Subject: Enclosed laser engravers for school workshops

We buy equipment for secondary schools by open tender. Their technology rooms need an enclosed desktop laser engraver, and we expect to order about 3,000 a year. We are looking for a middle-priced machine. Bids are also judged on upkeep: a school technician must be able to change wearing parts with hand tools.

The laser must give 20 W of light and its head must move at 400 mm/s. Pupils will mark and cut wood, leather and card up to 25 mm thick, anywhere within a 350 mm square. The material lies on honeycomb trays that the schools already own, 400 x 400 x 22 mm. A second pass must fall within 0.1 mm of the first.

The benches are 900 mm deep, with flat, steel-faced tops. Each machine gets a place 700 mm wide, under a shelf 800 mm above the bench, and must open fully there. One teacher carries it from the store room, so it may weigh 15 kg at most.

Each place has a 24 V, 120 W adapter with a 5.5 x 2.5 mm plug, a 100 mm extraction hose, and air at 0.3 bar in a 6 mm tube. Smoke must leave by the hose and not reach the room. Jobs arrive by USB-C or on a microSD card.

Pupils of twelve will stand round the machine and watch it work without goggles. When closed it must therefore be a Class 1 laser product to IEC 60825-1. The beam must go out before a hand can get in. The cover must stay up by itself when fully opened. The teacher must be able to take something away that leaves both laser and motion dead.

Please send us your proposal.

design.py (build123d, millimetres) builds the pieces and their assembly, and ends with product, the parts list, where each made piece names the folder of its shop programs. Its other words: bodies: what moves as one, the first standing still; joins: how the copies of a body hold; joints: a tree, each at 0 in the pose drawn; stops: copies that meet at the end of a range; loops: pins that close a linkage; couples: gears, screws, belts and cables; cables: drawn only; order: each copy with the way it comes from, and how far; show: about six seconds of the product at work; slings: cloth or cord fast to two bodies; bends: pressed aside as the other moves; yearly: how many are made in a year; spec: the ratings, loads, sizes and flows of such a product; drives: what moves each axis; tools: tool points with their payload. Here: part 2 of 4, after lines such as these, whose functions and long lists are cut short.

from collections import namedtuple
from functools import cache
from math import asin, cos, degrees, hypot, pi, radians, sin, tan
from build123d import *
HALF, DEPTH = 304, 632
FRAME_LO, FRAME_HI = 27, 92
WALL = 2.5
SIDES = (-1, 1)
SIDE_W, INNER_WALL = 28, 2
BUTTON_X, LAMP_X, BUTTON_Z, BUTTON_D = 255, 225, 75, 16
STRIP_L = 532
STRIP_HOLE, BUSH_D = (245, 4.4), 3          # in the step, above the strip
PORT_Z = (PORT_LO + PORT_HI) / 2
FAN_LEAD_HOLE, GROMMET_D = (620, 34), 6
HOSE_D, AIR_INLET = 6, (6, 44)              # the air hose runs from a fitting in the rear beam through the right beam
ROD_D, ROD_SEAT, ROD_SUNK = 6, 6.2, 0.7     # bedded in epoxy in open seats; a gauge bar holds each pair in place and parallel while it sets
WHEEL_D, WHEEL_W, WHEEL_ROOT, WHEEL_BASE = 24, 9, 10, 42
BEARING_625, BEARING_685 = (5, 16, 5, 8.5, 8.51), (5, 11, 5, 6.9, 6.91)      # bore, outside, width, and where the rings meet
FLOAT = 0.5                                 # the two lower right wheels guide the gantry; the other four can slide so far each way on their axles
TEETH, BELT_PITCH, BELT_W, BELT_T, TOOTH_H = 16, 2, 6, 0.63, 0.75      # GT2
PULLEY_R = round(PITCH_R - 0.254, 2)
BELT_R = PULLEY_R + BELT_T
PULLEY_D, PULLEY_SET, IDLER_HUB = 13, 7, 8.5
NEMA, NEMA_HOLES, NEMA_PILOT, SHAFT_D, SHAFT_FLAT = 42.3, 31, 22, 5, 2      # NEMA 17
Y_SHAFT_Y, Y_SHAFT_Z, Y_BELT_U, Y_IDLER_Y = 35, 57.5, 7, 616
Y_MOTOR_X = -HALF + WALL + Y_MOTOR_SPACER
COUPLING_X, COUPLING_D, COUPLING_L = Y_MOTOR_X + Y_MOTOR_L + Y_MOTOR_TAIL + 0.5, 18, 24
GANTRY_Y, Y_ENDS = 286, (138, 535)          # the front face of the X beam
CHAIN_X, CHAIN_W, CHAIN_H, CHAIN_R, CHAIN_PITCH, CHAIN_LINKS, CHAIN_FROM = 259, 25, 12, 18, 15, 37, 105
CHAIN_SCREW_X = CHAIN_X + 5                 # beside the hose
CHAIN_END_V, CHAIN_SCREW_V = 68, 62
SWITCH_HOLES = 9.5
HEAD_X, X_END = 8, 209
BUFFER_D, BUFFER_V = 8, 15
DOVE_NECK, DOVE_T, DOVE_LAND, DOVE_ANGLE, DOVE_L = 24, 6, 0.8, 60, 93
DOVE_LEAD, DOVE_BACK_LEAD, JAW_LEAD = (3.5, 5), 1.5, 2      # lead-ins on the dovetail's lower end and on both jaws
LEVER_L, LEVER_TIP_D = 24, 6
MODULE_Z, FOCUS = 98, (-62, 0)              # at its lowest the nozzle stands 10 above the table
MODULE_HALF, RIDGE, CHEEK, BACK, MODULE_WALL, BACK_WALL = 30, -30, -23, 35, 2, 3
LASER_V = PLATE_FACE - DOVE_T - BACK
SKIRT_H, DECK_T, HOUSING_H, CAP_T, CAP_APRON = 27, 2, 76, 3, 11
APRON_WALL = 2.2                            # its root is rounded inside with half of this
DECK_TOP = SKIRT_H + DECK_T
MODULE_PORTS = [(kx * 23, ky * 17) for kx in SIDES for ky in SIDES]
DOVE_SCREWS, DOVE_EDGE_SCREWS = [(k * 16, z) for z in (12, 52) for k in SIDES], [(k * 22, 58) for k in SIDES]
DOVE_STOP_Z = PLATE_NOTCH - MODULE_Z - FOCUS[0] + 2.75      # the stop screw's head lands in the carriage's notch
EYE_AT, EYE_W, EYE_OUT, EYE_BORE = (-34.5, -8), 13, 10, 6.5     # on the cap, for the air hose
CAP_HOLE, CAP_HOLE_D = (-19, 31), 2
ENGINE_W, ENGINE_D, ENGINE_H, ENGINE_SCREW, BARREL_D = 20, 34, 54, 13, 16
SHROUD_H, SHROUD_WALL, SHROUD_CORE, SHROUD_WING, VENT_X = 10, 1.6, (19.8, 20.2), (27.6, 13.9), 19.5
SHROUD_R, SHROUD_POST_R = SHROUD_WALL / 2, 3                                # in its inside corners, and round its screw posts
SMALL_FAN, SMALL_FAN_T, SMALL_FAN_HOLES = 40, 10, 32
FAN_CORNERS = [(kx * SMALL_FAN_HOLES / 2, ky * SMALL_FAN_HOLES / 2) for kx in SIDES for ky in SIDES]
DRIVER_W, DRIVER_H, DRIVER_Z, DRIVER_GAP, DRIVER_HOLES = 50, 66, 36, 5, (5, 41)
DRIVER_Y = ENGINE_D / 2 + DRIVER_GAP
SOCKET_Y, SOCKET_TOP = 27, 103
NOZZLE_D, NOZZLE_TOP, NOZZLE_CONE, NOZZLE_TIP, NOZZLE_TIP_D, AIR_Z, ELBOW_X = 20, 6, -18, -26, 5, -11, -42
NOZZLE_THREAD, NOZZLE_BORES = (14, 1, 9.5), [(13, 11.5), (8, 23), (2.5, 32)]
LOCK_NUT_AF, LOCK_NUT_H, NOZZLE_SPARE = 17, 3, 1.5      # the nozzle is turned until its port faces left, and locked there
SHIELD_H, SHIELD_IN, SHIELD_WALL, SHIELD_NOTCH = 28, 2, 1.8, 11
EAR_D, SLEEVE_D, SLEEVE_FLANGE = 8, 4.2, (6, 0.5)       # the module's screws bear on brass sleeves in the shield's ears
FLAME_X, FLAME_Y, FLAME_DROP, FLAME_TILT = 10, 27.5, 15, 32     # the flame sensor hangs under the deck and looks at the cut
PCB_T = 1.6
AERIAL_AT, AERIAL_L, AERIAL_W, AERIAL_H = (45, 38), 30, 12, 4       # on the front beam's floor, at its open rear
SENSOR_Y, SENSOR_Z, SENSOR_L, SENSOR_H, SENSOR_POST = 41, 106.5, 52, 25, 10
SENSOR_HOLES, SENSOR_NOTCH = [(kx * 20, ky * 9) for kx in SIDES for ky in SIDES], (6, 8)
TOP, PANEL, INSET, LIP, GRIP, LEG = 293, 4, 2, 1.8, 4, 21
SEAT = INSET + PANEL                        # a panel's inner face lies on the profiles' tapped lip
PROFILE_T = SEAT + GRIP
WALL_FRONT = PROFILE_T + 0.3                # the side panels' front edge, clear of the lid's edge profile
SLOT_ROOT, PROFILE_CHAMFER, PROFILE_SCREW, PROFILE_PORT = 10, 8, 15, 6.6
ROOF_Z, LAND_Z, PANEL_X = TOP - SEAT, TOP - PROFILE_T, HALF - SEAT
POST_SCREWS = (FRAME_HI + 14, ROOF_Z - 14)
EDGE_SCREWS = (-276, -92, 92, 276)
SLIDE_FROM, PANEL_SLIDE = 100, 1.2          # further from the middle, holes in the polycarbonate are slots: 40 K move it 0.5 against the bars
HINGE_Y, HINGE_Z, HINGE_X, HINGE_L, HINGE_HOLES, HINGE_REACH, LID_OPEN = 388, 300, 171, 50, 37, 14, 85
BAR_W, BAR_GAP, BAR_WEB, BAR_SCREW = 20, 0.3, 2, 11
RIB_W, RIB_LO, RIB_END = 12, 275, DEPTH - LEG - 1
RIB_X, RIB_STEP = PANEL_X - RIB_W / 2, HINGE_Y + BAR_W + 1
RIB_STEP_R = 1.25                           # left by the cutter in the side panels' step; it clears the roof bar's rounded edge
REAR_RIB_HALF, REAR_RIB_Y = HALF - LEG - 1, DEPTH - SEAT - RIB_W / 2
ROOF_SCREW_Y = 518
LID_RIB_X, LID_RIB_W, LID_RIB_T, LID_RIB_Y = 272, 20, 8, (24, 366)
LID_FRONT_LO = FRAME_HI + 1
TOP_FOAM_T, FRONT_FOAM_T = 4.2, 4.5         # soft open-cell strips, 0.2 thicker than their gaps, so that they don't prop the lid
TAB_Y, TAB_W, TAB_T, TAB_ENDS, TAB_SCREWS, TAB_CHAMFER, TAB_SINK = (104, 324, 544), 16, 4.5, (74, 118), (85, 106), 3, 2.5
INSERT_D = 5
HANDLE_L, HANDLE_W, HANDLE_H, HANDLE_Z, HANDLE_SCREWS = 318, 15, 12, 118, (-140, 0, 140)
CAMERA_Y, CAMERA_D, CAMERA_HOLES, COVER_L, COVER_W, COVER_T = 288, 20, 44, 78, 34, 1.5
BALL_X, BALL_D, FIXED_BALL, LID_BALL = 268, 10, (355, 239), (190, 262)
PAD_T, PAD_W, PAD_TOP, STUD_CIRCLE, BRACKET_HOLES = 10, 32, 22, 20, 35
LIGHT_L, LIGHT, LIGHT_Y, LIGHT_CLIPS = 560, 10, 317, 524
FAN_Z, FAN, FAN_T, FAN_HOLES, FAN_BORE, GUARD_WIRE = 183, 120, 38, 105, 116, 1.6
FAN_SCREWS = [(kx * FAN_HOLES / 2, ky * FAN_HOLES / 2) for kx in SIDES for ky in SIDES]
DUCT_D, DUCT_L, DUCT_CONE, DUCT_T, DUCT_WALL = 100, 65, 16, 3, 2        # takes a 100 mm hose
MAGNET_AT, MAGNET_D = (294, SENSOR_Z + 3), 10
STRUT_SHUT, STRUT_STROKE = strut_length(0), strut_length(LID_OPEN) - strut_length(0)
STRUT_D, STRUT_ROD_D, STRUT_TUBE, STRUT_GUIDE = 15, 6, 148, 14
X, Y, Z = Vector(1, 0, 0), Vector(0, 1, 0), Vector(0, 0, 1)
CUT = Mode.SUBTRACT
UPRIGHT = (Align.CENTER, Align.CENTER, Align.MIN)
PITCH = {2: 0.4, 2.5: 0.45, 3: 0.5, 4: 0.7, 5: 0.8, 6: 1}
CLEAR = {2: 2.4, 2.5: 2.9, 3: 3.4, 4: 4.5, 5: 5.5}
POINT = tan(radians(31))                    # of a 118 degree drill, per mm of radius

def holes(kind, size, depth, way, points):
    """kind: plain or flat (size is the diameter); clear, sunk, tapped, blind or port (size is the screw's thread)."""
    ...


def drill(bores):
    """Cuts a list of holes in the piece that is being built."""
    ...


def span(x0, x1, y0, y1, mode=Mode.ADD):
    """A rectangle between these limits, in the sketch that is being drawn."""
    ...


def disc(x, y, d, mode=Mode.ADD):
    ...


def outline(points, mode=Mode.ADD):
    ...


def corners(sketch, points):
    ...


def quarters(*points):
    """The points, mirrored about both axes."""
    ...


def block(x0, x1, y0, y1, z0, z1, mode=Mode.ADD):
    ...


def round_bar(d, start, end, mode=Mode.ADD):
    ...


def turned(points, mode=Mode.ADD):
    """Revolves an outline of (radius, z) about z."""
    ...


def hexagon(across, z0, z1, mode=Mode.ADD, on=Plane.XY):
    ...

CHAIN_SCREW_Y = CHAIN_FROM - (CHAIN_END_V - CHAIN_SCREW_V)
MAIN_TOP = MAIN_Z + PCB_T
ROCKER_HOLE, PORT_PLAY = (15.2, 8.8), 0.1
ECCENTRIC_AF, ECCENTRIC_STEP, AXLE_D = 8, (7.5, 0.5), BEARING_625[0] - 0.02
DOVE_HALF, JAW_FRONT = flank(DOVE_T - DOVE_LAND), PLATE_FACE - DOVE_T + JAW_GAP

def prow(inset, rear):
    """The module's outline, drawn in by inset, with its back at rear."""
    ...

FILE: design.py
@cache
def make_fan_shroud():
    """Leads the fan's air into the fins of both heat sinks; a little passes behind the engine, to the driver board."""
    (core_x, core_y), (wing_x, wing_y), bore = SHROUD_CORE, SHROUD_WING, SMALL_FAN - 4
    with BuildPart() as p:
        with BuildSketch() as outer:
            Rectangle(2 * core_x, 2 * core_y)
            Rectangle(2 * wing_x, 2 * wing_y)
            fillet(corners(outer, quarters((core_x, core_y), (wing_x, wing_y))), SHROUD_R + SHROUD_WALL)
            fillet(corners(outer, quarters((core_x, wing_y))), SHROUD_R)
        extrude(amount=-SHROUD_H, taper=1)
        with BuildSketch(Plane.XY.offset(-SHROUD_H)) as inner:
            across, along, reach = wing_y - SHROUD_WALL, core_y - SHROUD_WALL, wing_x - SHROUD_WALL
            Rectangle(2 * across, 2 * along)
            Rectangle(2 * reach, 2 * across)
            fillet(corners(inner, quarters((across, across))), SHROUD_POST_R)
            fillet(corners(inner, quarters((across, along), (reach, across))), SHROUD_R + 0.3)     # the draft narrows these toward the roof
        extrude(amount=SHROUD_H - SHROUD_WALL, taper=1, mode=CUT)
        fillet(p.edges().filter_by_position(Axis.Z, -SHROUD_WALL - 0.01, -SHROUD_WALL + 0.01), SHROUD_R)
        turned([(0, 0), (bore / 2, 0), (bore / 2 + 0.05, -SHROUD_WALL - SHROUD_R), (0, -SHROUD_WALL - SHROUD_R)], CUT)
        with Locations(*[(x, y, -SHROUD_H) for x, y in FAN_CORNERS]):
            Cone(CLEAR[3] / 2 + 0.1, CLEAR[3] / 2, SHROUD_H, align=UPRIGHT, mode=CUT)
    return p.part


@cache
def dovetail_section():
    with BuildSketch() as s:
        half = [(DOVE_NECK, 0), (DOVE_HALF, DOVE_T - DOVE_LAND), (DOVE_HALF, DOVE_T)]
        outline(half + [(-x, y) for x, y in half[::-1]])
    return s.sketch


DOVE_SINK = 3.2
DOVETAIL_HOLES = [*holes("clear", 3, DOVE_T, -Y, [(x, DOVE_T, z) for x, z in DOVE_SCREWS]),
                  *holes("flat", 6, DOVE_SINK, -Y, [(x, DOVE_T, z) for x, z in DOVE_SCREWS]),
                  *holes("sunk", 2.5, DOVE_T, -Y, [(x, DOVE_T, z) for x, z in DOVE_EDGE_SCREWS]),
                  *holes("tapped", 3, DOVE_T, -Y, [(0, DOVE_T, DOVE_STOP_Z)])]


@cache
def make_dovetail():
    with BuildPart() as p:
        extrude(dovetail_section(), DOVE_L, dir=Z)
        with BuildSketch(Plane.XZ):
            for k in SIDES:
                outline([(k * (DOVE_HALF - DOVE_LEAD[0]), 0), (k * DOVE_HALF, 0), (k * DOVE_HALF, DOVE_LEAD[1])])
        extrude(amount=-DOVE_T, mode=CUT)
        with BuildSketch(Plane.YZ):
            outline([(DOVE_T - DOVE_BACK_LEAD, 0), (DOVE_T, 0), (DOVE_T, DOVE_BACK_LEAD)])
        extrude(amount=DOVE_HALF, both=True, mode=CUT)
        drill(DOVETAIL_HOLES)
    return p.part


@cache
def make_module_cap():
    """A vent over the fan, an opening for the plug, an eye for the air hose, and an apron over the dovetail's end."""
    rear = BACK + DOVE_T
    edge = prow(0, BACK + 0.5)
    edge[3:3] = [(MODULE_HALF - 5.5, rear), (5.5 - MODULE_HALF, rear)]
    with BuildPart() as p:
        with BuildSketch() as top:
            outline(edge)
            span(-MODULE_HALF - EYE_OUT, 0, EYE_AT[1] - EYE_W / 2, EYE_AT[1] + EYE_W / 2)
            fillet(top.vertices().group_by(Axis.X)[0], 4)
        extrude(amount=CAP_T)
        chamfer(p.edges().group_by(Axis.Z)[-1], 0.6)
        with BuildSketch() as apron:
            half = [(MODULE_HALF - 2.8, BACK + 0.2), (MODULE_HALF - 0.2, BACK + 0.2), (MODULE_HALF - 0.2, BACK + 0.7), (MODULE_HALF - 5.5, rear),
                    (5.5 - MODULE_HALF, rear), (0.2 - MODULE_HALF, BACK + 0.7), (0.2 - MODULE_HALF, BACK + 0.2), (2.8 - MODULE_HALF, BACK + 0.2),
                    (6.4 - MODULE_HALF, rear - APRON_WALL), (MODULE_HALF - 6.4, rear - APRON_WALL)]
            outline(half)
            fillet(corners(apron, half[-2:]), APRON_WALL)
        extrude(amount=-CAP_APRON, taper=0.75)
        root = p.edges().filter_by_position(Axis.Z, -0.01, 0.01).filter_by_position(Axis.Y, BACK + 1, rear - 1)
        fillet(root.filter_by_position(Axis.X, 3.5 - MODULE_HALF, MODULE_HALF - 3.5), APRON_WALL / 2)
        with BuildSketch():
            for k in range(-8, 9):
                x = k * 3
                ends = (-12.5, 12.5) if abs(x) > 18 else (RIDGE + 5 + abs(x) / 4, 19)
                span(x - 0.75, x + 0.75, *ends)
            with Locations((0, SOCKET_Y)):
                SlotOverall(28, 11)
            disc(*EYE_AT, EYE_BORE)
            disc(*CAP_HOLE, CAP_HOLE_D)
        extrude(amount=CAP_T, mode=CUT)
        drill(holes("sunk", 2.5, CAP_T, -Z, [(x, y, CAP_T) for x, y in MODULE_PORTS]))
    return p.part


@cache
def shield_notch():
    """The way for the air fitting, open at the top."""
    with BuildPart() as p:
        with BuildSketch(Plane.YZ.offset(-MODULE_HALF)):
            outline([(-SHIELD_NOTCH / 2 - 0.4, 0), (-SHIELD_NOTCH / 2, AIR_Z), (SHIELD_NOTCH / 2, AIR_Z), (SHIELD_NOTCH / 2 + 0.4, 0)])
            disc(0, AIR_Z, SHIELD_NOTCH)
        extrude(amount=SHIELD_IN + SHIELD_WALL + 2)
    return p.part


@cache
def make_shield():
    with BuildPart() as p:
        with BuildSketch() as outer:
            outline(prow(SHIELD_IN, BACK - SHIELD_IN - 1))
            fillet(outer.vertices(), 3)
        extrude(amount=-SHIELD_H, taper=0.6)
        with BuildSketch() as inner:
            outline(prow(SHIELD_IN + SHIELD_WALL, BACK - SHIELD_IN - SHIELD_WALL - 1))
            fillet(inner.vertices(), 1)
        extrude(amount=-SHIELD_H, taper=-0.6, mode=CUT)
        with BuildSketch():
            for x, y in MODULE_PORTS:
                disc(x, y, EAR_D)
                span(x, x / abs(x) * (MODULE_HALF - SHIELD_IN - 0.5), y - EAR_D / 2, y + EAR_D / 2)
                disc(x, y, SLEEVE_D + 0.1, CUT)
        extrude(amount=-SHIELD_WALL)
        add(shield_notch(), mode=CUT)
    return p.part


NOZZLE_EDGE = [(NOZZLE_D / 2 - 0.5, NOZZLE_TOP), (NOZZLE_D / 2, NOZZLE_TOP - 0.5), (NOZZLE_D / 2, NOZZLE_CONE), (NOZZLE_TIP_D / 2, NOZZLE_TIP)]
NOZZLE_HOLES = holes("tapped", 5, NOZZLE_D / 2 - 2, X, [(-NOZZLE_D / 2, 0, AIR_Z)])


@cache
def make_nozzle():
    with BuildPart() as p:
        turned([(0, NOZZLE_TOP), *NOZZLE_EDGE, (0, NOZZLE_TIP)])
        for d, deep in NOZZLE_BORES:
            turned([(0, NOZZLE_TOP), (d / 2, NOZZLE_TOP), (d / 2, NOZZLE_TOP - deep), (0, NOZZLE_TOP - deep - d / 2 * POINT)], CUT)
        round_bar(NOZZLE_THREAD[0], (0, 0, NOZZLE_TOP), (0, 0, NOZZLE_TOP - NOZZLE_THREAD[2]), CUT)
        drill(NOZZLE_HOLES)
    return p.part


@cache
def make_driver_board():
    with BuildPart() as p:
        with BuildSketch() as s:
            span(-DRIVER_W / 2, DRIVER_W / 2, 0, DRIVER_H)
            fillet(s.vertices(), 1)
            for y in DRIVER_HOLES:
                disc(0, y, 2.7, CUT)
        extrude(amount=PCB_T)
    return p.part


# ================================================================ hood
@cache
def corner_section():
    """The chamfered profile of the posts and the lid's edge: each leg takes a panel in its slot."""
    with BuildSketch() as s:
        outline([(0, LEG), (0, PROFILE_CHAMFER), (PROFILE_CHAMFER, 0), (LEG, 0), (LEG, PROFILE_T), (PROFILE_T + 2, PROFILE_T), (PROFILE_T, PROFILE_T + 2), (PROFILE_T, LEG)])
        fillet(corners(s, [(0, LEG), (0, PROFILE_CHAMFER), (PROFILE_CHAMFER, 0), (LEG, 0)]), 0.6)
        span(SLOT_ROOT, LEG, LIP, SEAT, CUT)
        span(LIP, SEAT, SLOT_ROOT, LEG, CUT)
        disc(PROFILE_PORT, PROFILE_PORT, 4 - PITCH[4], CUT)
    return s.sketch


def panel_screw_holes(way, points):
    """Clear in a profile's outer lip and tapped in its inner one."""
    return holes("clear", 4, LIP, way, points) + holes("tapped", 4, GRIP, way, [Vector(p) + way * SEAT for p in points])


def corner_holes(places):
    return panel_screw_holes(Y, [(PROFILE_SCREW, 0, z) for z in places]) + panel_screw_holes(X, [(0, PROFILE_SCREW, z) for z in places])


POST_L = ROOF_Z - FRAME_HI
POST_HOLES = corner_holes([z - FRAME_HI for z in POST_SCREWS]) + holes("port", 4, 10, -Z, [(PROFILE_PORT, PROFILE_PORT, POST_L)])
LID_EDGE_HOLES = corner_holes(EDGE_SCREWS)


@cache
def make_post():
    with BuildPart() as p:
        extrude(corner_section(), POST_L, dir=Z)
        drill(POST_HOLES)
    return p.part


@cache
def make_lid_edge():
    with BuildPart() as p:
        extrude(corner_section(), HALF, both=True)
        drill(LID_EDGE_HOLES)
    return p.part


@cache
def bar_section():
    """y counts from the hinge line, z from the top face."""
    with BuildSketch(Plane.YZ) as s:
        span(BAR_GAP, BAR_W, -PROFILE_T, 0)
        fillet(s.vertices(), 0.5)
        span(BAR_GAP + BAR_WEB, BAR_W, -SEAT, -LIP, CUT)
    return s.sketch


HINGE_SCREWS = [s * HINGE_X + k * HINGE_HOLES / 2 for s in SIDES for k in SIDES]
BAR_POINTS = [(x, BAR_SCREW) for x in EDGE_SCREWS] + [(x, HINGE_REACH) for x in HINGE_SCREWS]
LID_BAR_HOLES = panel_screw_holes(-Z, [(x, y, 0) for x, y in BAR_POINTS])
ROOF_BAR_HOLES = LID_BAR_HOLES + holes("clear", 4, PROFILE_T, -Z, [(s * RIB_X, BAR_SCREW, 0) for s in SIDES])


def hinge_bar(bores):
    with BuildPart() as p:
        extrude(bar_section(), HALF, both=True)
        drill(bores)
    return p.part


@cache
def make_lid_bar():
    return hinge_bar(LID_BAR_HOLES)


@cache
def make_roof_bar():
    return hinge_bar(ROOF_BAR_HOLES)


@cache
def handle_section():
    with BuildSketch(Plane.YZ) as s:
        span(-HANDLE_W, 0, -5, HANDLE_H - 5)
        fillet(s.vertices(), 0.6)
        span(2 - HANDLE_W, -4, -5, HANDLE_H - 7, CUT)
        fillet(corners(s, [(2 - HANDLE_W, HANDLE_H - 7), (-4, HANDLE_H - 7)]), 1)
    return s.sketch


HANDLE_HOLES = holes("tapped", 4, 4, -Y, [(x, 0, 0) for x in HANDLE_SCREWS])


@cache
def make_handle():
    with BuildPart() as p:
        extrude(handle_section(), HANDLE_L / 2, both=True)
        drill(HANDLE_HOLES)
    return p.part


TAB_L, TAB_MID = TAB_ENDS[1] - TAB_ENDS[0], sum(TAB_ENDS) / 2
TAB_STEP = FRAME_HI + 0.2 - TAB_MID
TAB_HOLES = [*holes("clear", 4, TAB_T + INSET, -Z, [(z - TAB_MID, 0, TAB_T) for z in TAB_SCREWS]),
             *holes("flat", 8.5, TAB_SINK, -Z, [(z - TAB_MID, 0, TAB_T) for z in TAB_SCREWS])]


@cache
def tab_edge():
    with BuildSketch() as s:
        Rectangle(TAB_L, TAB_W)
        chamfer(s.vertices(), TAB_CHAMFER)
    return s.sketch


@cache
def make_tab():
    """x runs upward. The thicker end reaches in to the side panel."""
    with BuildPart() as p:
        extrude(tab_edge(), TAB_T, dir=Z)
        extrude(tab_edge(), INSET, dir=-Z)
        block(-TAB_L / 2, TAB_STEP, -TAB_W, TAB_W, -INSET, 0, CUT)
        drill(TAB_HOLES)
    return p.part


def round_holes(points, d):
    with Locations(*points):
        Circle(d / 2, mode=CUT)


def bar_holes(points):
    """For the screws that join polycarbonate to an aluminium bar along x."""
    round_holes([p for p in points if abs(p[0]) < SLIDE_FROM], CLEAR[4])
    with Locations(*[p for p in points if abs(p[0]) > SLIDE_FROM]):
        SlotCenterToCenter(PANEL_SLIDE, CLEAR[4], mode=CUT)


SIDE_TOP = [(RIB_STEP, ROOF_Z), (RIB_STEP, LAND_Z), (WALL_FRONT + 2.5, LAND_Z), (WALL_FRONT, LAND_Z - 2.5)]


def side_panel(sensor):
    with BuildPart() as p:
        with BuildSketch() as s:
            outline([(WALL_FRONT, FRAME_HI), (DEPTH - SLOT_ROOT - 0.2, FRAME_HI), (DEPTH - SLOT_ROOT - 0.2, ROOF_Z), *SIDE_TOP])
            fillet(corners(s, [(RIB_STEP, LAND_Z)]), RIB_STEP_R)
            round_holes([(DEPTH - PROFILE_SCREW, z) for z in POST_SCREWS], CLEAR[4])
            round_holes([(y, TAB_SCREWS[1]) for y in TAB_Y], INSERT_D)
            if sensor:
                round_holes([(SENSOR_Y + y, SENSOR_Z + z) for y, z in SENSOR_HOLES], CLEAR[3])
        extrude(amount=PANEL)
    return p.part


@cache
def make_left_panel():
    return side_panel(False)


@cache
def make_right_panel():
    return side_panel(True)


@cache
def make_rear_panel():
    half = HALF - SLOT_ROOT - 0.2
    with BuildPart() as p:
        with BuildSketch():
            span(-half, half, FRAME_HI, ROOF_Z)
            disc(0, FAN_Z, FAN_BORE, CUT)
            round_holes([(x, FAN_Z + z) for x, z in FAN_SCREWS] + [(s * (HALF - PROFILE_SCREW), z) for s in SIDES for z in POST_SCREWS], CLEAR[4])
        extrude(amount=PANEL)
    return p.part


PANEL_GAP = BAR_GAP + BAR_WEB + 0.2
ROOF_SCREWS = [*[(s * (HALF - PROFILE_PORT), DEPTH - PROFILE_PORT) for s in SIDES], *[(s * RIB_X, ROOF_SCREW_Y) for s in SIDES], (0, REAR_RIB_Y)]
BRACKET_SCREWS = [(s * LID_RIB_X, LID_BALL[0] + k * BRACKET_HOLES / 2) for s in SIDES for k in SIDES]


@cache
def make_roof():
    """y counts from the hinge line."""
    with BuildPart() as p:
        with BuildSketch() as s:
            span(-HALF, HALF, PANEL_GAP, DEPTH - HINGE_Y)
            chamfer(s.vertices().group_by(Axis.Y)[-1], 6)
            bar_holes(BAR_POINTS + [(k * RIB_X, BAR_SCREW) for k in SIDES])
            round_holes([(x, y - HINGE_Y) for x, y in ROOF_SCREWS], CLEAR[4])
        extrude(amount=PANEL)
    return p.part


@cache
def make_lid_roof():
    with BuildPart() as p:
        with BuildSketch():
            span(-HALF, HALF, SLOT_ROOT + 0.2, HINGE_Y - PANEL_GAP)
            disc(0, CAMERA_Y, CAMERA_D, CUT)
            bar_holes([(x, HINGE_Y - y) for x, y in BAR_POINTS] + [(x, PROFILE_SCREW) for x in EDGE_SCREWS])
            round_holes(BRACKET_SCREWS + [(k * CAMERA_HOLES / 2, CAMERA_Y) for k in SIDES], CLEAR[4])
        extrude(amount=PANEL)
    return p.part


@cache
def make_lid_front():
    with BuildPart() as p:
        with BuildSketch() as s:
            span(-HALF, HALF, LID_FRONT_LO, TOP - SLOT_ROOT - 0.2)
            fillet(s.vertices().group_by(Axis.Y)[0], 1.5)
            bar_holes([(x, TOP - PROFILE_SCREW) for x in EDGE_SCREWS] + [(x, HANDLE_Z) for x in HANDLE_SCREWS])
            disc(*MAGNET_AT, MAGNET_D + 0.1, CUT)
        extrude(amount=PANEL)
    return p.part


def rib_holes(size, points):
    """Through a rib's height, from below; points are (place along it, height of its top)."""
    return [b for x, top in points for b in holes("tapped", size, top - RIB_LO, Y, [(x, RIB_LO, RIB_W / 2)])]


SIDE_RIB_HOLES = (rib_holes(4, [(HINGE_Y + BAR_SCREW, LAND_Z), (ROOF_SCREW_Y, ROOF_Z)])
                  + rib_holes(3, [(LIGHT_Y - LIGHT_CLIPS / 2, LAND_Z), (LIGHT_Y + LIGHT_CLIPS / 2, ROOF_Z)]))
REAR_RIB_HOLES = rib_holes(4, [(0, ROOF_Z)]) + rib_holes(3, [(k * LIGHT_CLIPS / 2, ROOF_Z) for k in SIDES])


@cache
def make_side_rib():
    with BuildPart() as p:
        with BuildSketch():
            outline([(WALL_FRONT, RIB_LO), (RIB_END, RIB_LO), (RIB_END, ROOF_Z), *SIDE_TOP])
        extrude(amount=RIB_W)
        drill(SIDE_RIB_HOLES)
    return p.part


@cache
def make_rear_rib():
    with BuildPart() as p:
        with BuildSketch():
            span(-REAR_RIB_HALF, REAR_RIB_HALF, RIB_LO, ROOF_Z)
        extrude(amount=RIB_W)
        drill(REAR_RIB_HOLES)
    return p.part


def strip(length, width, thickness, bores=()):
    with BuildPart() as p:
        with BuildSketch():
            span(0, length, -width / 2, width / 2)
        extrude(amount=thickness)
        drill(bores)
    return p.part


@cache
def make_front_rib():
    return strip(RIB_LO - FRAME_HI, RIB_W, PANEL)


LID_RIB_L = LID_RIB_Y[1] - LID_RIB_Y[0]
LID_RIB_HOLES = holes("clear", 4, LID_RIB_T, Z, [(y - LID_RIB_Y[0], 0, 0) for _, y in BRACKET_SCREWS[:2]])


@cache
def make_lid_rib():
    return strip(LID_RIB_L, LID_RIB_W, LID_RIB_T, LID_RIB_HOLES)


@cache
def make_top_seal():
    return strip(HINGE_Y - BAR_W - LEG - 2, RIB_W + PANEL, TOP_FOAM_T)


@cache
def make_front_seal():
    return strip(TOP - LEG - LID_FRONT_LO - 1, RIB_W + PANEL, FRONT_FOAM_T)


STUD_SCREWS = [(STUD_CIRCLE / 2 * cos(radians(a)), STUD_CIRCLE / 2 * sin(radians(a))) for a in (90, 210, 330)]
STUD_PAD_HOLES = holes("tapped", 3, PAD_T, -Z, [(x, y, PAD_T) for x, y in STUD_SCREWS])


@cache
def make_stud_pad():
    with BuildPart() as p:
        with BuildSketch():
            Circle(PAD_W / 2)
            span(-PAD_W / 2, PAD_W / 2, 0, PAD_TOP)
        extrude(amount=PAD_T)
        drill(STUD_PAD_HOLES)
    return p.part


@cache
def make_camera_cover():
    with BuildPart() as p:
        with BuildSketch() as s:
            Rectangle(COVER_L, COVER_W)
            chamfer(s.vertices(), 4)
            fillet(s.vertices(), 2)
        extrude(amount=COVER_T)
    return p.part


def sensor_plate(thickness, notch=None):
    with BuildPart() as p:
        with BuildSketch() as s:
            Rectangle(SENSOR_L, SENSOR_H)
            chamfer(s.vertices(), 3)
            round_holes(SENSOR_HOLES, 3.2)
            if notch:
                span(-SENSOR_L / 2, notch[0] - SENSOR_L / 2, -notch[1] / 2, notch[1] / 2, CUT)
        extrude(amount=thickness)
    return p.part


SENSOR_COVER_T = 2


@cache
def make_sensor_board():
    return sensor_plate(PCB_T)


@cache
def make_sensor_cover():
    """Notched over the hood lead's plug."""
    return sensor_plate(SENSOR_COVER_T, SENSOR_NOTCH)


DUCT_BORE = [(FAN_BORE / 2, 0), (FAN_BORE / 2 - 0.1, DUCT_T), (DUCT_D / 2 - DUCT_WALL + 0.4, DUCT_CONE), (DUCT_D / 2 - DUCT_WALL - 0.4, DUCT_L)]
DUCT_SKIN = [(FAN_BORE / 2 + 2.3, DUCT_T), (DUCT_D / 2 + 0.4, DUCT_CONE + 0.7), (DUCT_D / 2 - 0.4, DUCT_L)]
DUCT_R = DUCT_WALL / 2                      # at both ends of the cone; one wall more on the outside of the bend


def rims(part, *points):
    """The circles about z at these (radius, z)."""
    return [e for e in part.edges().filter_by(GeomType.CIRCLE) if any(hypot(e.radius - r, e.arc_center.Z - z) < 0.01 for r, z in points)]


@cache
def duct_bore():
    with BuildPart() as p:
        turned([(0, 0), *DUCT_BORE, (0, DUCT_L)])
        fillet(rims(p, DUCT_BORE[1]), DUCT_R)
        fillet(rims(p, DUCT_BORE[2]), DUCT_R + DUCT_WALL)
    return p.part


@cache
def make_duct():
    with BuildPart() as p:
        with BuildSketch():
            RectangleRounded(FAN + 2, FAN + 2, 6)
            round_holes(FAN_SCREWS, CLEAR[4])
        extrude(amount=DUCT_T)
        turned([(0, DUCT_T), *DUCT_SKIN, (0, DUCT_L)])
        fillet(rims(p, *DUCT_SKIN[:2]), DUCT_R)
        add(duct_bore(), mode=CUT)
    return p.part


# ================================================================ bought parts
@cache
def make_screw(kind, d, length):
    """button: ISO 7380, sunk: ISO 10642, cap: ISO 4762, pan: ISO 7045, set: ISO 4026, low: a low head for wheel axles."""
    r, key = d / 2, {2: 1.5, 2.5: 1.5, 3: 2, 4: 2.5, 5: 3}[d]
    rim, high = {"button": (0.95 * d, 0.55 * d), "pan": (d, 0.78 * d), "cap": (0.75 * d + 0.5 if d > 2.5 else 2.25, d),
                 "low": (4.25, 2), "sunk": (1.12 * d, 0), "set": (r, 0)}[kind]
    tip = [(0, -length), (0.77 * r, -length), (r, 0.12 * d - length)]
    with BuildPart() as p:
        if kind in ("button", "pan"):
            with BuildSketch(Plane.XZ):
                with BuildLine():
                    Polyline((0.45 * rim, high), (0, high), *tip, (r, 0), (rim, 0), (rim, 0.2 * high))
                    RadiusArc((rim, 0.2 * high), (0.45 * rim, high), -rim)
                make_face()
            revolve(axis=Axis.Z)
        elif kind == "sunk":
            turned([*tip, (r, r - rim), (rim, 0), (0, 0)])
        elif kind == "set":
            turned([*tip, (r, 0), (0, 0)])
        else:
            turned([*tip, (r, 0), (rim, 0), (rim, 0.9 * high), (rim - 0.1 * high, high), (0, high)])
        hexagon(d / 2 if kind == "set" else key, high - min(0.4 * d, 0.65 * high or d), high, CUT)
    return p.part


SHOULDER_L, SHOULDER_THREAD = BEARING_625[2] + 2 * FLOAT, (4, 6)


@cache
def make_shoulder_screw():
    """The shoulder stands on z = 0."""
    (d, length), seat, top = SHOULDER_THREAD, AXLE_D / 2, SHOULDER_L + 1.5
    with BuildPart() as p:
        turned([(0, -length), (d / 2 - 0.4, -length), (d / 2, 0.4 - length), (d / 2, 0), (seat, 0), (seat, SHOULDER_L), (4, SHOULDER_L), (4, top - 0.2), (3.8, top), (0, top)])
        hexagon(2.5, top - 2, top, CUT)
    return p.part


@cache
def make_sleeve():
    (flange, high), r = SLEEVE_FLANGE, SLEEVE_D / 2
    with BuildPart() as p:
        turned([(1.35, 0), (r, 0), (r, -SHIELD_WALL), (flange / 2, -SHIELD_WALL), (flange / 2, -SHIELD_WALL - high), (1.35, -SHIELD_WALL - high)])
    return p.part


@cache
def make_tube(bore, outside, length):
    with BuildPart() as p:
        turned([(bore / 2, 0), (outside / 2, 0), (outside / 2, length), (bore / 2, length)])
    return p.part

@cache
def make_nut(d, across, high, collar=0):
    with BuildPart() as p:
        hexagon(across, 0, high)
        if collar:
            turned([(0, high), (across / 2 - 0.2, high), (across / 2 - 0.7, high + collar), (0, high + collar)])
        round_bar(d, (0, 0, 0), (0, 0, high + collar), CUT)
    return p.part


def make_inner_ring(bearing):
    return make_tube(bearing[0], bearing[3], bearing[2])


def make_outer_ring(bearing):
    return make_tube(bearing[4], bearing[1], bearing[2])


@cache
def make_disc(d, z0, z1, foot_d=None):
    with BuildPart() as p:
        turned([(0, z0), ((foot_d or d) / 2, z0), (d / 2, z1), (0, z1)])
    return p.part


@cache
def make_wheel():
    seat, half, groove, a = BEARING_625[1] / 2 - 0.03, WHEEL_W / 2, ROD_D / 2 + 0.05, radians(50)
    r, z = WHEEL_ROOT + groove * (1 - cos(a)), groove * sin(a)
    lip = z + (WHEEL_D / 2 - r) / tan(a)
    with BuildPart() as p:
        with BuildSketch(Plane.XZ):
            with BuildLine():
                ThreePointArc((r, -z), (WHEEL_ROOT, 0), (r, z))
                Polyline((r, z), (WHEEL_D / 2, lip), (WHEEL_D / 2, half - 0.4), (WHEEL_D / 2 - 0.4, half), (seat, half), (seat, -BEARING_625[2] / 2),
                         (seat - 1, -BEARING_625[2] / 2), (seat - 1, -half), (WHEEL_D / 2 - 0.4, -half), (WHEEL_D / 2, 0.4 - half), (WHEEL_D / 2, -lip), (r, -z))
            make_face()
        revolve(axis=Axis.Z)
    return p.part


def spool(bore, hub_end):
    """A flanged wheel for the belt, about the belt's middle."""
    side, rim = BELT_W / 2 + 0.4, PULLEY_D / 2
    return [(bore / 2, -side - 0.7), (rim, -side - 0.7), (rim, -side), (PULLEY_R, -side), (PULLEY_R, side), (rim, side), (rim, hub_end), (bore / 2, hub_end)]


@cache
def make_pulley():
    with BuildPart() as p:
        turned(spool(SHAFT_D, PULLEY_SET + 3.4))
        with PolarLocations(PULLEY_R - 0.15, TEETH):
            Cylinder(0.6, BELT_W + 0.8, mode=CUT)
        round_bar(3, (0, 0, PULLEY_SET), (PULLEY_D, 0, PULLEY_SET), CUT)
    return p.part


@cache
def make_idler():
    with BuildPart() as p:
        turned(spool(4.6, BELT_W / 2 + 1.1))
        round_bar(6.1, (0, 0, -2.05), (0, 0, 2.05), CUT)
    return p.part


@cache
def make_idler_hub():
    with BuildPart() as p:
        Cylinder(2.25, IDLER_HUB)
        Cylinder(3, 4)
        Cylinder(1.5, IDLER_HUB, mode=CUT)
    return p.part


@cache
def make_belt(length):
    """The belt's back, from the pulley at the origin to the idler on x. Teeth"""
    with BuildPart() as p:
        with BuildSketch():
            with Locations((length / 2, 0)):
                SlotCenterToCenter(length, 2 * BELT_R)
                SlotCenterToCenter(length, 2 * PULLEY_R, mode=CUT)
        extrude(amount=BELT_W / 2, both=True)
    return p.part


NEMA_POINTS = [(kx * NEMA_HOLES / 2, ky * NEMA_HOLES / 2) for kx in SIDES for ky in SIDES]
NEMA_TAP = 4.5


@cache
def make_stepper(length):
    with BuildPart() as p:
        for z0, z1, corner in ((0, -9, 3.5), (-9, 10 - length, 6), (10 - length, -length, 3.5)):
            with BuildSketch(Plane.XY.offset(z0)) as s:
                Rectangle(NEMA, NEMA)
                chamfer(s.vertices(), corner)
            extrude(amount=z1 - z0)
        round_bar(NEMA_PILOT, (0, 0, 0), (0, 0, 2))
        block(-8, 8, NEMA / 2, NEMA / 2 + 6, 1 - length, 8 - length)
        round_bar(SHAFT_D + 0.1, (0, 0, 2), (0, 0, -length), CUT)
        round_bar(22.2, (0, 0, -7.95), (0, 0, 7.95 - length), CUT)
        drill(holes("plain", 3, NEMA_TAP, -Z, [(x, y, 0) for x, y in NEMA_POINTS]))
    return p.part


@cache
def make_rotor(length, shaft, tail):
    with BuildPart() as p:
        round_bar(SHAFT_D, (0, 0, shaft), (0, 0, -length - tail))
        round_bar(22, (0, 0, -8), (0, 0, 8 - length))
        block(SHAFT_FLAT, SHAFT_D, -SHAFT_D, SHAFT_D, 3, shaft, CUT)
    return p.part


COUPLING_SCREWS = [(5.5, 2, k * COUPLING_L / 4) for k in SIDES]


@cache
def make_coupling():
    with BuildPart() as p:
        Cylinder(COUPLING_D / 2, COUPLING_L)
        Cylinder(SHAFT_D / 2, COUPLING_L, mode=CUT)
        block(0, COUPLING_D, -0.5, 0.5, -COUPLING_L, COUPLING_L, CUT)
        block(0, COUPLING_D, -COUPLING_D, COUPLING_D, -0.5, 0.5, CUT)
        drill([*holes("flat", 5.8, 8, Y, COUPLING_SCREWS), *holes("clear", 3, 2, -Y, COUPLING_SCREWS), *holes("plain", 3, 11, -Y, COUPLING_SCREWS)])
    return p.part


CHAIN_END = GANTRY_Y + CHAIN_END_V
CHAIN_BEND = (CHAIN_LINKS * CHAIN_PITCH - pi * CHAIN_R + CHAIN_FROM + CHAIN_END) / 2
CHAIN_WALL = 1.8


def chain_band(thickness):
    """The chain's side view about the centre of its bend."""
    with BuildSketch(Plane.YZ) as s:
        Circle(CHAIN_R + thickness / 2)
        Circle(CHAIN_R - thickness / 2, mode=CUT)
        span(-2 * CHAIN_R, 0, -2 * CHAIN_R, 2 * CHAIN_R, CUT)
        for end, z in ((CHAIN_FROM, -CHAIN_R), (CHAIN_END, CHAIN_R)):
            span(end - CHAIN_BEND, 0, z - thickness / 2, z + thickness / 2)
    return s.sketch


def chain_place(run):
    low = CHAIN_BEND - CHAIN_FROM
    a = min(max(run - low, 0) / CHAIN_R, pi)
    y = min(run - low, 0) + CHAIN_R * sin(a) - max(run - low - pi * CHAIN_R, 0)
    return Location((0, y, -CHAIN_R * cos(a)), (degrees(a), 0, 0))


@cache
def make_chain():
    """Side plates and cross bars of all links in one. Pivots"""
    inside, top = CHAIN_W - 5, CHAIN_R + CHAIN_H / 2
    with BuildPart() as p:
        extrude(chain_band(CHAIN_H), CHAIN_W / 2, both=True)
        extrude(chain_band(CHAIN_H - 2 * CHAIN_WALL), inside / 2, both=True, mode=CUT)
        with Locations(*[chain_place(k * CHAIN_PITCH) for k in range(1, CHAIN_LINKS)]):
            Box(inside, 8, CHAIN_H + 3, mode=CUT)
            with Locations((0, 0, CHAIN_H / 2), (0, 0, -CHAIN_H / 2)):
                Box(CHAIN_W, 1.2, 6, mode=CUT)
        for end, screw, k in ((CHAIN_FROM, CHAIN_SCREW_Y, -1), (CHAIN_END, GANTRY_Y + CHAIN_SCREW_V, 1)):
            block(-CHAIN_W / 2, CHAIN_W / 2, end - CHAIN_BEND - 11, end - CHAIN_BEND, k * (top - CHAIN_WALL), k * top)
            drill(holes("clear", 3, CHAIN_WALL, -k * Z, [(CHAIN_SCREW_X - CHAIN_X, screw - CHAIN_BEND, k * top)]))
    return p.part


SWITCH_T = 6.4


@cache
def make_switch():
    """A subminiature microswitch, lying on z = 0, with its lever toward +y."""
    with BuildPart() as p:
        block(-10, 10, -5, 5, 0, SWITCH_T)
        for x in (-8, 0, 8):
            block(x - 0.3, x + 0.3, -8.5, -5, 2, SWITCH_T - 2)
        add(make_switch_lever(), mode=CUT)
        drill(holes("clear", 2, SWITCH_T, Z, [(k * SWITCH_HOLES / 2, -2.5, 0) for k in SIDES]))
    return p.part


@cache
def make_switch_lever():
    with BuildPart() as p:
        with BuildSketch(Plane.XY.offset(1.4)):
            outline([(-8.3, 1), (-8, 1), (-8, 5.6), (16, 9.2), (16, 9.5), (-8.3, 5.85)])
        extrude(amount=SWITCH_T - 2.8)
    return p.part


@cache
def make_buffer():
    with BuildPart() as p:
        turned([(0, -4), (1.5, -4), (1.5, 0), (BUFFER_D / 2, 0), (BUFFER_D / 2, 8), (BUFFER_D / 2 - 1, 9), (0, 9)])
    return p.part


@cache
def make_flame_sensor():
    """A small board under z = 0, with its socket on top and its eye bent forward."""
    root, look = Vector(0, 2, -PCB_T), Vector(0, -sin(radians(FLAME_TILT)), -cos(radians(FLAME_TILT)))
    with BuildPart() as p:
        block(-FLAME_X - 4, FLAME_X + 4, -7, 3.8, -PCB_T, 0)
        round_bar(5, root, root + 7.5 * look)
        block(-FLAME_X - 3, 3 - FLAME_X, -2, 2, 0, 5)
        round_bar(3.2, (FLAME_X, 0, 0), (FLAME_X, 0, -PCB_T), CUT)
    return p.part


@cache
def make_lock_lever():
    """Pulled out against its spring, the handle is set round on the stud's 24 teeth, so that it hangs down when the clamp is tight. Teeth"""
    with BuildPart() as p:
        turned([(0, -12), (2.5, -12), (2.5, 0), (5, 0), (5, 2.6), (4.4, 2.6), (4.4, 3), (5, 3), (5, 10), (4.2, 11), (3, 11), (3, 10), (2.7, 10), (2.7, 11), (0, 11)])
        with BuildSketch(Plane.XY.offset(4)):
            outline([(0, -4), (LEVER_L, -LEVER_TIP_D / 2), (LEVER_L, LEVER_TIP_D / 2), (0, 4)])
            disc(LEVER_L, 0, LEVER_TIP_D)
        extrude(amount=4.5)
        hexagon(2, 9.5, 11, CUT)
    return p.part


@cache
def make_button():
    with BuildPart() as p:
        turned([(0, -19), (5, -19), (5, -15), (BUTTON_D / 2, -15), (BUTTON_D / 2, 0), (9, 0), (9, 0.7), (8, 1.5), (6.3, 1.5), (6.3, 0.8), (5.8, 0.8), (5.8, 1.5), (0, 1.5)])
    return p.part


@cache
def make_lamp():
    with BuildPart() as p:
        turned([(0, 0), (1.9, 0), (1.9, 1), (1.5, 1), (1.5, 3.66), (0, 3.66)])
        with Locations((0, 0, 3.66)):
            Sphere(1.49)
        block(-1.5, 1.5, -0.25, 0.25, -4, 0)
    return p.part


@cache
def make_rocker():
    w, h = ROCKER_HOLE[0] / 2, ROCKER_HOLE[1] / 2
    with BuildPart() as p:
        block(-w - 1.4, w + 1.4, -h - 1.1, h + 1.1, 0, 1)
        block(-w + 0.1, w - 0.1, -h + 0.1, h - 0.1, -11, 0)
        with BuildSketch(Plane.XZ):
            outline([(-6, 1), (6, 1), (6, 3), (0, 1.6), (-6, 1.3)])
            for k in SIDES:
                outline([(k * (w - 0.1), -WALL), (k * (w + 0.4), -WALL), (k * (w - 0.1), -WALL - 4)])
                span(k * 3 - 0.3, k * 3 + 0.3, -15, -11)
        extrude(amount=3, both=True)
    return p.part


PORT_UP = PORT_Z - MAIN_TOP


@cache
def make_supply_socket():
    """The sockets stand on the board at z = 0, with the wall's inner face at x = 0."""
    with BuildPart() as p:
        block(-13, 0, -4.5, 4.5, 0, 9)
        round_bar(5.8, (0, 0, PORT_UP + 0.5), (-10, 0, PORT_UP + 0.5), CUT)
        round_bar(2.5, (-1, 0, PORT_UP + 0.5), (-10, 0, PORT_UP + 0.5))
    return p.part


@cache
def make_key_socket():
    with BuildPart() as p:
        block(-12.5, 1.5, -6.5, 6.5, PORT_UP - 2.85, PORT_UP + 2.85)
        block(-12.5, -2, -6.5, 6.5, 0, PORT_UP)
        block(-8, 1.5, -6.2, 6.2, PORT_UP - 2.55, PORT_UP + 2.55, CUT)
        block(-8, 1, -5.5, 5.5, PORT_UP + 0.3, PORT_UP + 2.1)
    return p.part


@cache
def make_safety_key():
    """A short USB-A plug that bridges the socket's two middle contacts"""
    with BuildPart() as p:
        block(WALL + 0.2, TAB_T + WALL, -7, 7, PORT_UP - 3.2, PORT_UP + 3.2)
        fillet(p.edges().filter_by(Axis.X), 1.2)
        block(-8, WALL + 0.2, -6, 6, PORT_UP - 2.1, PORT_UP + 2.4)
        block(-8, 1.2, -5.5, 5.5, PORT_UP + 0.3, PORT_UP + 2.1, CUT)
    return p.part


@cache
def make_usb_socket():
    """Its mouth is flush with the port plate, so that a USB-C plug goes home."""
    with BuildPart() as p:
        block(-12, -3, -1.9, 1.9, 0, 9)
        for d, reach, mode in ((0, 7.3, Mode.ADD), (0.6, 6.2, CUT)):
            with BuildSketch(Plane.YZ.offset(WALL)):
                with Locations((0, PORT_UP + 0.6)):
                    SlotOverall(8.94 - d, 3.16 - d, rotation=90)
            extrude(amount=-reach, mode=mode)
    return p.part


@cache
def make_card_socket():
    with BuildPart() as p:
        block(-15, -1.5, -6.8, 6.8, 0, PORT_UP + 3)
        block(-15, WALL, -6.8, 6.8, PORT_UP + 1, PORT_UP + 3)
        block(-11, WALL, -5.7, 5.7, PORT_UP + 1.5, PORT_UP + 2.5, CUT)
    return p.part


@cache
def make_jack():
    with BuildPart() as p:
        turned([(0, -13), (3.25, -13), (3.25, -8), (4, -8), (4, 0), (5, 0), (5, 2), (2.75, 2), (2.75, -7), (0, -7)])
    return p.part


@cache
def make_fan_plug():
    with BuildPart() as p:
        turned([(0, -8.5), (2.75, -8.5), (2.75, 0), (5, 0), (5, 16), (3.2, 20), (2.6, 28), (0, 28)])
    return p.part


@cache
def make_status_strip():
    return strip(STRIP_L, 5, 2)


@cache
def make_aerial():
    with BuildPart() as p:
        with BuildSketch():
            RectangleRounded(AERIAL_L, AERIAL_W, 1.5)
        extrude(amount=AERIAL_H)
    return p.part


@cache
def make_tab_insert():
    with BuildPart() as p:
        turned([(2, 0), (INSERT_D / 2, 0), (INSERT_D / 2, -PANEL), (2, -PANEL)])
    return p.part


@cache
def make_grommet():
    r, lip = GROMMET_D / 2, 1
    with BuildPart() as p:
        turned([(r - lip, -lip), (r + lip, -lip), (r + lip, 0), (r, 0), (r, INNER_WALL), (r + lip, INNER_WALL), (r + lip, INNER_WALL + lip), (r - lip, INNER_WALL + lip)])
    return p.part


@cache
def make_strip_bush():
    r = BUSH_D / 2 + 0.04
    with BuildPart() as p:
        turned([(0.9, -WALL), (r, -WALL), (r, 0), (r + 0.25, 0), (r + 0.25, 0.6), (0.9, 0.6)])
    return p.part


@cache
def make_cable_clip(d):
    with BuildPart() as p:
        block(-5, 5, -5, 5, 0, 1)
        round_bar(d + 2.4, (-2, 0, d / 2 + 1.2), (2, 0, d / 2 + 1.2))
        round_bar(d + 0.4, (-2, 0, d / 2 + 1.2), (2, 0, d / 2 + 1.2), CUT)
    return p.part


LIGHT_DROP, CLIP_T = 2.5, 0.6


@cache
def make_light_bar():
    with BuildPart() as p:
        block(-LIGHT / 2, LIGHT / 2, -LIGHT_L / 2, LIGHT_L / 2, -LIGHT_DROP - LIGHT, -LIGHT_DROP)
        fillet(p.edges().filter_by(Axis.Y).group_by(Axis.Z)[0], 1)
    return p.part


@cache
def make_light_clip():
    low, half = -LIGHT_DROP - LIGHT, LIGHT / 2
    with BuildPart() as p:
        with BuildSketch(Plane.XZ):
            span(-half - CLIP_T, half + CLIP_T, low - CLIP_T, 0)
            span(-half, half, low, -CLIP_T, CUT)
            span(1.6 - half, half - 1.6, low - CLIP_T, low, CUT)
        extrude(amount=7, both=True)
        drill(holes("clear", 3, CLIP_T, -Z, [(0, 0, 0)]))
    return p.part


LEAF_T, KNUCKLE, HINGE_PIN = 4, 6, 5


def hinge_leaf(knuckles):
    """About the hinge's axis, with the leaf toward +y."""
    base, part = TOP - HINGE_Z, HINGE_L / 5
    with BuildPart() as p:
        block(-HINGE_L / 2, HINGE_L / 2, KNUCKLE + 0.3, BAR_W - 0.5, base, base + LEAF_T)
        fillet(p.edges().filter_by(Axis.Z).group_by(Axis.Y)[-1], 3)
        block(-HINGE_L / 2, HINGE_L / 2, KNUCKLE + 0.3, KNUCKLE + 3, base, KNUCKLE - 2)
        for k in knuckles:
            x0, x1 = max((k - 0.5) * part + 0.05, -HINGE_L / 2), min((k + 0.5) * part - 0.05, HINGE_L / 2)
            block(x0, x1, 0, KNUCKLE + 3, base, KNUCKLE)
            round_bar(2 * KNUCKLE, (x0, 0, 0), (x1, 0, 0))
        drill(holes("sunk", 4, LEAF_T, -Z, [(k * HINGE_HOLES / 2, HINGE_REACH, base + LEAF_T) for k in SIDES]))
    return p.part


@cache
def make_fixed_leaf():
    with BuildPart() as p:
        add(hinge_leaf((-2, 0, 2)))
        round_bar(HINGE_PIN, (-HINGE_L / 2, 0, 0), (HINGE_L / 2, 0, 0))
        round_bar(8, (HINGE_L / 2 - 0.1, 0, 0), (HINGE_L / 2 + 2.5, 0, 0))
    return p.part


@cache
def make_lid_leaf():
    with BuildPart() as p:
        add(hinge_leaf((-1, 1)))
        round_bar(HINGE_PIN + 0.1, (-HINGE_L / 2, 0, 0), (HINGE_L / 2, 0, 0), CUT)
    return p.part


CATCH_WIRE, CATCH_OFF = 1.2, 4


def ball_socket():
    """About the ball's centre; the stud comes from +x and the strut runs along z."""
    round_bar(14, (-7, 0, 0), (5.5, 0, 0))
    round_bar(9, (0, 0, 0), (0, 0, 16))
    Sphere(BALL_D / 2 + 0.05, rotation=(0, 90, 0), mode=CUT)
    round_bar(BALL_D + 0.1, (0, 0, 0), (8, 0, 0), CUT)
    for k in SIDES:
        round_bar(CATCH_WIRE, (CATCH_OFF, k * CATCH_OFF, -8), (CATCH_OFF, k * CATCH_OFF, 8), CUT)


@cache
def make_socket_catch():
    """A wire fork through the socket, behind the ball."""
    with BuildPart() as p:
        with BuildLine(Plane.YZ.offset(CATCH_OFF)) as wire:
            FilletPolyline((-CATCH_OFF, 6), (-CATCH_OFF, -8), (CATCH_OFF, -8), (CATCH_OFF, 6), radius=1.5)
        with BuildSketch(Plane(wire.line @ 0, z_dir=wire.line % 0)):
            Circle(CATCH_WIRE / 2)
        sweep(path=wire.line)
    return p.part


@cache
def make_strut_tube():
    with BuildPart() as p:
        ball_socket()
        turned([(0, 15), (STRUT_D / 2 - 2, 15), (STRUT_D / 2, 17), (STRUT_D / 2, STRUT_TUBE - 1), (STRUT_D / 2 - 1, STRUT_TUBE), (STRUT_ROD_D / 2 + 0.05, STRUT_TUBE),
                (STRUT_ROD_D / 2 + 0.05, STRUT_TUBE - STRUT_GUIDE), (STRUT_D / 2 - 1, STRUT_TUBE - STRUT_GUIDE), (STRUT_D / 2 - 1, 22), (0, 22)])
    return p.part


@cache
def make_strut_rod():
    piston = STRUT_SHUT - STRUT_TUBE + STRUT_GUIDE + STRUT_STROKE
    with BuildPart() as p:
        ball_socket()
        turned([(0, 15), (STRUT_ROD_D / 2, 15), (STRUT_ROD_D / 2, piston), (STRUT_D / 2 - 1.05, piston), (STRUT_D / 2 - 1.05, piston + 8), (0, piston + 8)])
    return p.part


def ball_pin(reach):
    """From z = 0 out to a ball whose centre is at reach."""
    turned([(0, 0), (4.5, 0), (4.5, reach - 8), (2.8, reach - 6), (2.8, reach), (0, reach)])
    with Locations((0, 0, reach)):
        Sphere(BALL_D / 2)


STUD_REACH, STUD_FLANGE = PANEL_X - PAD_T - BALL_X, 2


@cache
def make_ball_stud():
    with BuildPart() as p:
        ball_pin(STUD_REACH)
        Cylinder(14, STUD_FLANGE, align=UPRIGHT)
        drill(holes("clear", 3, STUD_FLANGE, Z, [(x, y, 0) for x, y in STUD_SCREWS]))
    return p.part


BRACKET_T, BRACKET_COLLAR, BRACKET_UP = 3, 4, ROOF_Z - LID_RIB_T - LID_BALL[1]
BRACKET_REACH = LID_RIB_X + LID_RIB_W / 2 - BALL_X
BRACKET_POINTS = [(k * BRACKET_HOLES / 2, BRACKET_UP, LID_RIB_W / 2) for k in SIDES]


@cache
def make_ball_bracket():
    with BuildPart() as p:
        ball_pin(BRACKET_REACH)
        with BuildSketch():
            outline([(-8, 0), (8, 0), (16, BRACKET_UP), (-16, BRACKET_UP)])
            Circle(8)
        extrude(amount=BRACKET_T)
        block(-24, 24, BRACKET_UP - BRACKET_T, BRACKET_UP, 0, LID_RIB_W - 2)
        for point in BRACKET_POINTS:
            round_bar(7, point, Vector(point) - BRACKET_COLLAR * Y)
        drill(holes("plain", 4, BRACKET_COLLAR, -Y, BRACKET_POINTS))
    return p.part


@cache
def make_fan_frame(size, deep, pitch, screw, ribbed):
    """Two flanges, the ring between them, and four stays to the motor at the outlet, z = deep."""
    bore, flange, hub, points = size - size / 30, deep / 9.5, 0.4 * size, [(kx * pitch / 2, ky * pitch / 2) for kx in SIDES for ky in SIDES]
    with BuildPart() as p:
        with BuildSketch(*[Plane.XY.offset(z) for z in (0, deep - flange)]):
            RectangleRounded(size, size, size / 20)
        extrude(amount=flange)
        Cylinder(size / 2 - 0.2, deep, align=UPRIGHT)
        if ribbed:
            with BuildSketch(*[Plane.XY.offset(deep * k / 3 - 1) for k in (1, 2)]):
                Circle(size / 2 + 3)
                Rectangle(size - 0.2, size - 0.2, mode=Mode.INTERSECT)
            extrude(amount=2)
            with PolarLocations(size / 2 + 3.5, 4, 45), Locations((0, 0, deep / 2)):
                Box(12, 2, deep)
        else:
            with Locations(*points):
                Cylinder(screw - 0.4, deep, align=UPRIGHT)
        Cylinder(bore / 2, deep, align=UPRIGHT, mode=CUT)
        with BuildSketch(Plane.XY.offset(deep - flange)):
            Circle(hub / 2)
            for a in (20, 110):
                Rectangle(bore + 1, size / 24, rotation=a)
        extrude(amount=flange)
        round_bar(hub / 4, (0, 0, 0.3 * deep), (0, 0, deep))
        round_bar(hub / 2, (0, 0, 0.3 * deep), (0, 0, 0.6 * deep))
        drill(holes("plain", screw, deep, Z, [(x, y, 0) for x, y in points]))
    return p.part


@cache
def make_fan_rotor(size, deep):
    hub, z0, z1 = 0.4 * size, 0.08 * deep, 0.8 * deep
    with BuildSketch(Plane.XY.offset(z0 + 0.5)) as root:
        span(hub / 2 - 1, size / 2 - size / 40 - 0.5, -size / 80, size / 80)
    blade = Solid.extrude_linear_with_rotation(root.sketch.face(), (0, 0, 0), (0, 0, z1 - z0 - 1), 42)
    with BuildPart() as p:
        round_bar(hub, (0, 0, z0), (0, 0, z1))
        with PolarLocations(0, 7):
            add(blade)
        round_bar(hub / 4 + 0.1, (0, 0, 0.3 * deep), (0, 0, z1), CUT)
        round_bar(hub / 2 + 0.1, (0, 0, 0.3 * deep - 0.05), (0, 0, 0.6 * deep + 0.05), CUT)
    return p.part


@cache
def make_fan_guard():
    r, rise, corner = GUARD_WIRE / 2, 3.5, FAN_HOLES / 2 * 2 ** 0.5
    with BuildPart() as p:
        with Locations((0, 0, rise + 1.1)):
            for k in range(8):
                Torus(8 + 7 * k, r)
        with BuildSketch(Plane.XZ) as side:
            outline([(5, rise - r), (corner - 13, rise - r), (corner - 7, 0), (corner - 3, 0), (corner - 3, GUARD_WIRE), (corner - 6.6, GUARD_WIRE), (corner - 12.6, rise + r), (5, rise + r)])
        spoke = extrude(amount=r, both=True, mode=Mode.PRIVATE)
        with PolarLocations(0, 4, 45):
            add(spoke)
        with Locations(*FAN_SCREWS):
            Cylinder(4.2, GUARD_WIRE, align=UPRIGHT)
            Cylinder(CLEAR[4] / 2, GUARD_WIRE, align=UPRIGHT, mode=CUT)
    return p.part


ENGINE_BACK = [(0, ENGINE_D / 2, DRIVER_Z + z - DECK_TOP) for z in DRIVER_HOLES]
ENGINE_FEET = [(0, k * ENGINE_SCREW, 0) for k in SIDES]
BARREL_L, BARREL_THREAD = DECK_TOP - NOZZLE_TOP - LOCK_NUT_H - NOZZLE_SPARE, 12.5


@cache
def make_laser_engine():
    """Four diodes, their mirrors and the combining cube in a sealed block, with the focusing lens in the barrel."""
    with BuildPart() as p:
        block(-ENGINE_W / 2, ENGINE_W / 2, -ENGINE_D / 2, ENGINE_D / 2, 0, ENGINE_H)
        end = -BARREL_L - BARREL_THREAD
        turned([(0, 0), (BARREL_D / 2, 0), (BARREL_D / 2, -BARREL_L), (NOZZLE_THREAD[0] / 2, -BARREL_L), (NOZZLE_THREAD[0] / 2, end), (4.5, end), (4.5, end + 2), (0, end + 1)])
        for k in range(4):
            round_bar(9, (0, -ENGINE_D / 2, 10.5 + 11 * k), (0, -ENGINE_D / 2 - 2.5, 10.5 + 11 * k))
        drill(holes("plain", 3, 8, Z, ENGINE_FEET) + holes("plain", 2.5, 7, -Y, ENGINE_BACK))
    return p.part


@cache
def make_air_elbow():
    """About its M5 port; the swivel takes a 6 mm tube from above."""
    reach = -ELBOW_X - NOZZLE_D / 2
    with BuildPart() as p:
        round_bar(5, (4, 0, 0), (0, 0, 0))
        hexagon(8, 4.5 - reach, 0, on=Plane.YZ)
        with Locations((-reach, 0, 0)):
            add(make_disc(10.4, -5, 15))
            add(make_disc(8, 15, 16.5))
            add(make_disc(10.4, 16.5, 18))
        round_bar(2.5, (4, 0, 0), (-reach, 0, 0), CUT)
        round_bar(4, (-reach, 0, -2), (-reach, 0, 18), CUT)
        round_bar(6, (-reach, 0, 4), (-reach, 0, 18), CUT)
    return p.part


INLET_THREAD, INLET_BARB, INLET_OUT = 4, 14, 17


@cache
def make_air_inlet():
    """Takes the pump's 6 mm tube from outside; the machine's own hose sits on its barb"""
    with BuildPart() as p:
        hexagon(10, 0, 6)
        turned([(0, -INLET_BARB), (1.9, -INLET_BARB), (2.4, 4 - INLET_BARB), (2, 4 - INLET_BARB), (2, -INLET_THREAD), (3, -INLET_THREAD), (3, 0), (4.9, 0),
                (4.9, INLET_OUT - 3), (4, INLET_OUT - 3), (4, INLET_OUT - 1.5), (4.9, INLET_OUT - 1.5), (4.9, INLET_OUT), (0, INLET_OUT)])
        round_bar(2.8, (0, 0, -INLET_BARB), (0, 0, INLET_OUT), CUT)
        round_bar(HOSE_D, (0, 0, 3), (0, 0, INLET_OUT), CUT)
    return p.part


@cache
def make_laser_socket():
    with BuildPart() as p:
        block(-7, 7, DRIVER_Y + PCB_T - SOCKET_Y, 3.5, -12, 0)
        for k in SIDES:
            round_bar(3, (k * 3.5, 0, 0), (k * 3.5, 0, -7), CUT)
    return p.part


PLUG_H = 40


@cache
def make_laser_plug():
    with BuildPart() as p:
        for z, w, t in ((0, 17, 9.6), (22, 17, 9.6), (29, 9.5, 9)):
            with BuildSketch(Plane.XY.offset(z)):
                SlotOverall(w, t)
        loft(ruled=True)
        round_bar(6, (0, 0, 29), (0, 0, PLUG_H))
        for k in range(3):
            round_bar(8.5 - 0.5 * k, (0, 0, 30 + 3.5 * k), (0, 0, 32 + 3.5 * k))
        for k in SIDES:
            round_bar(3, (k * 3.5, 0, 0), (k * 3.5, 0, -6.5))
    return p.part


# ================================================================ where each copy stands
def seat(point, out, x=None):
    """A place whose z points out of the face that the part bears on."""
    return Plane(Vector(point), x_dir=x, z_dir=out).location


def side(s, u, y, z):
    return (s * (HALF - u), y, z)


def up(places, z):
    return [p * Pos(0, 0, z) for p in places]


GANTRY = Pos(0, GANTRY_Y, 0)
CARRIAGE = Pos(HEAD_X, GANTRY_Y, 0)
MODULE = Pos(HEAD_X, GANTRY_Y + LASER_V, MODULE_Z)
Y_MOTOR = seat((Y_MOTOR_X, Y_SHAFT_Y, Y_SHAFT_Z), -X, -Y)
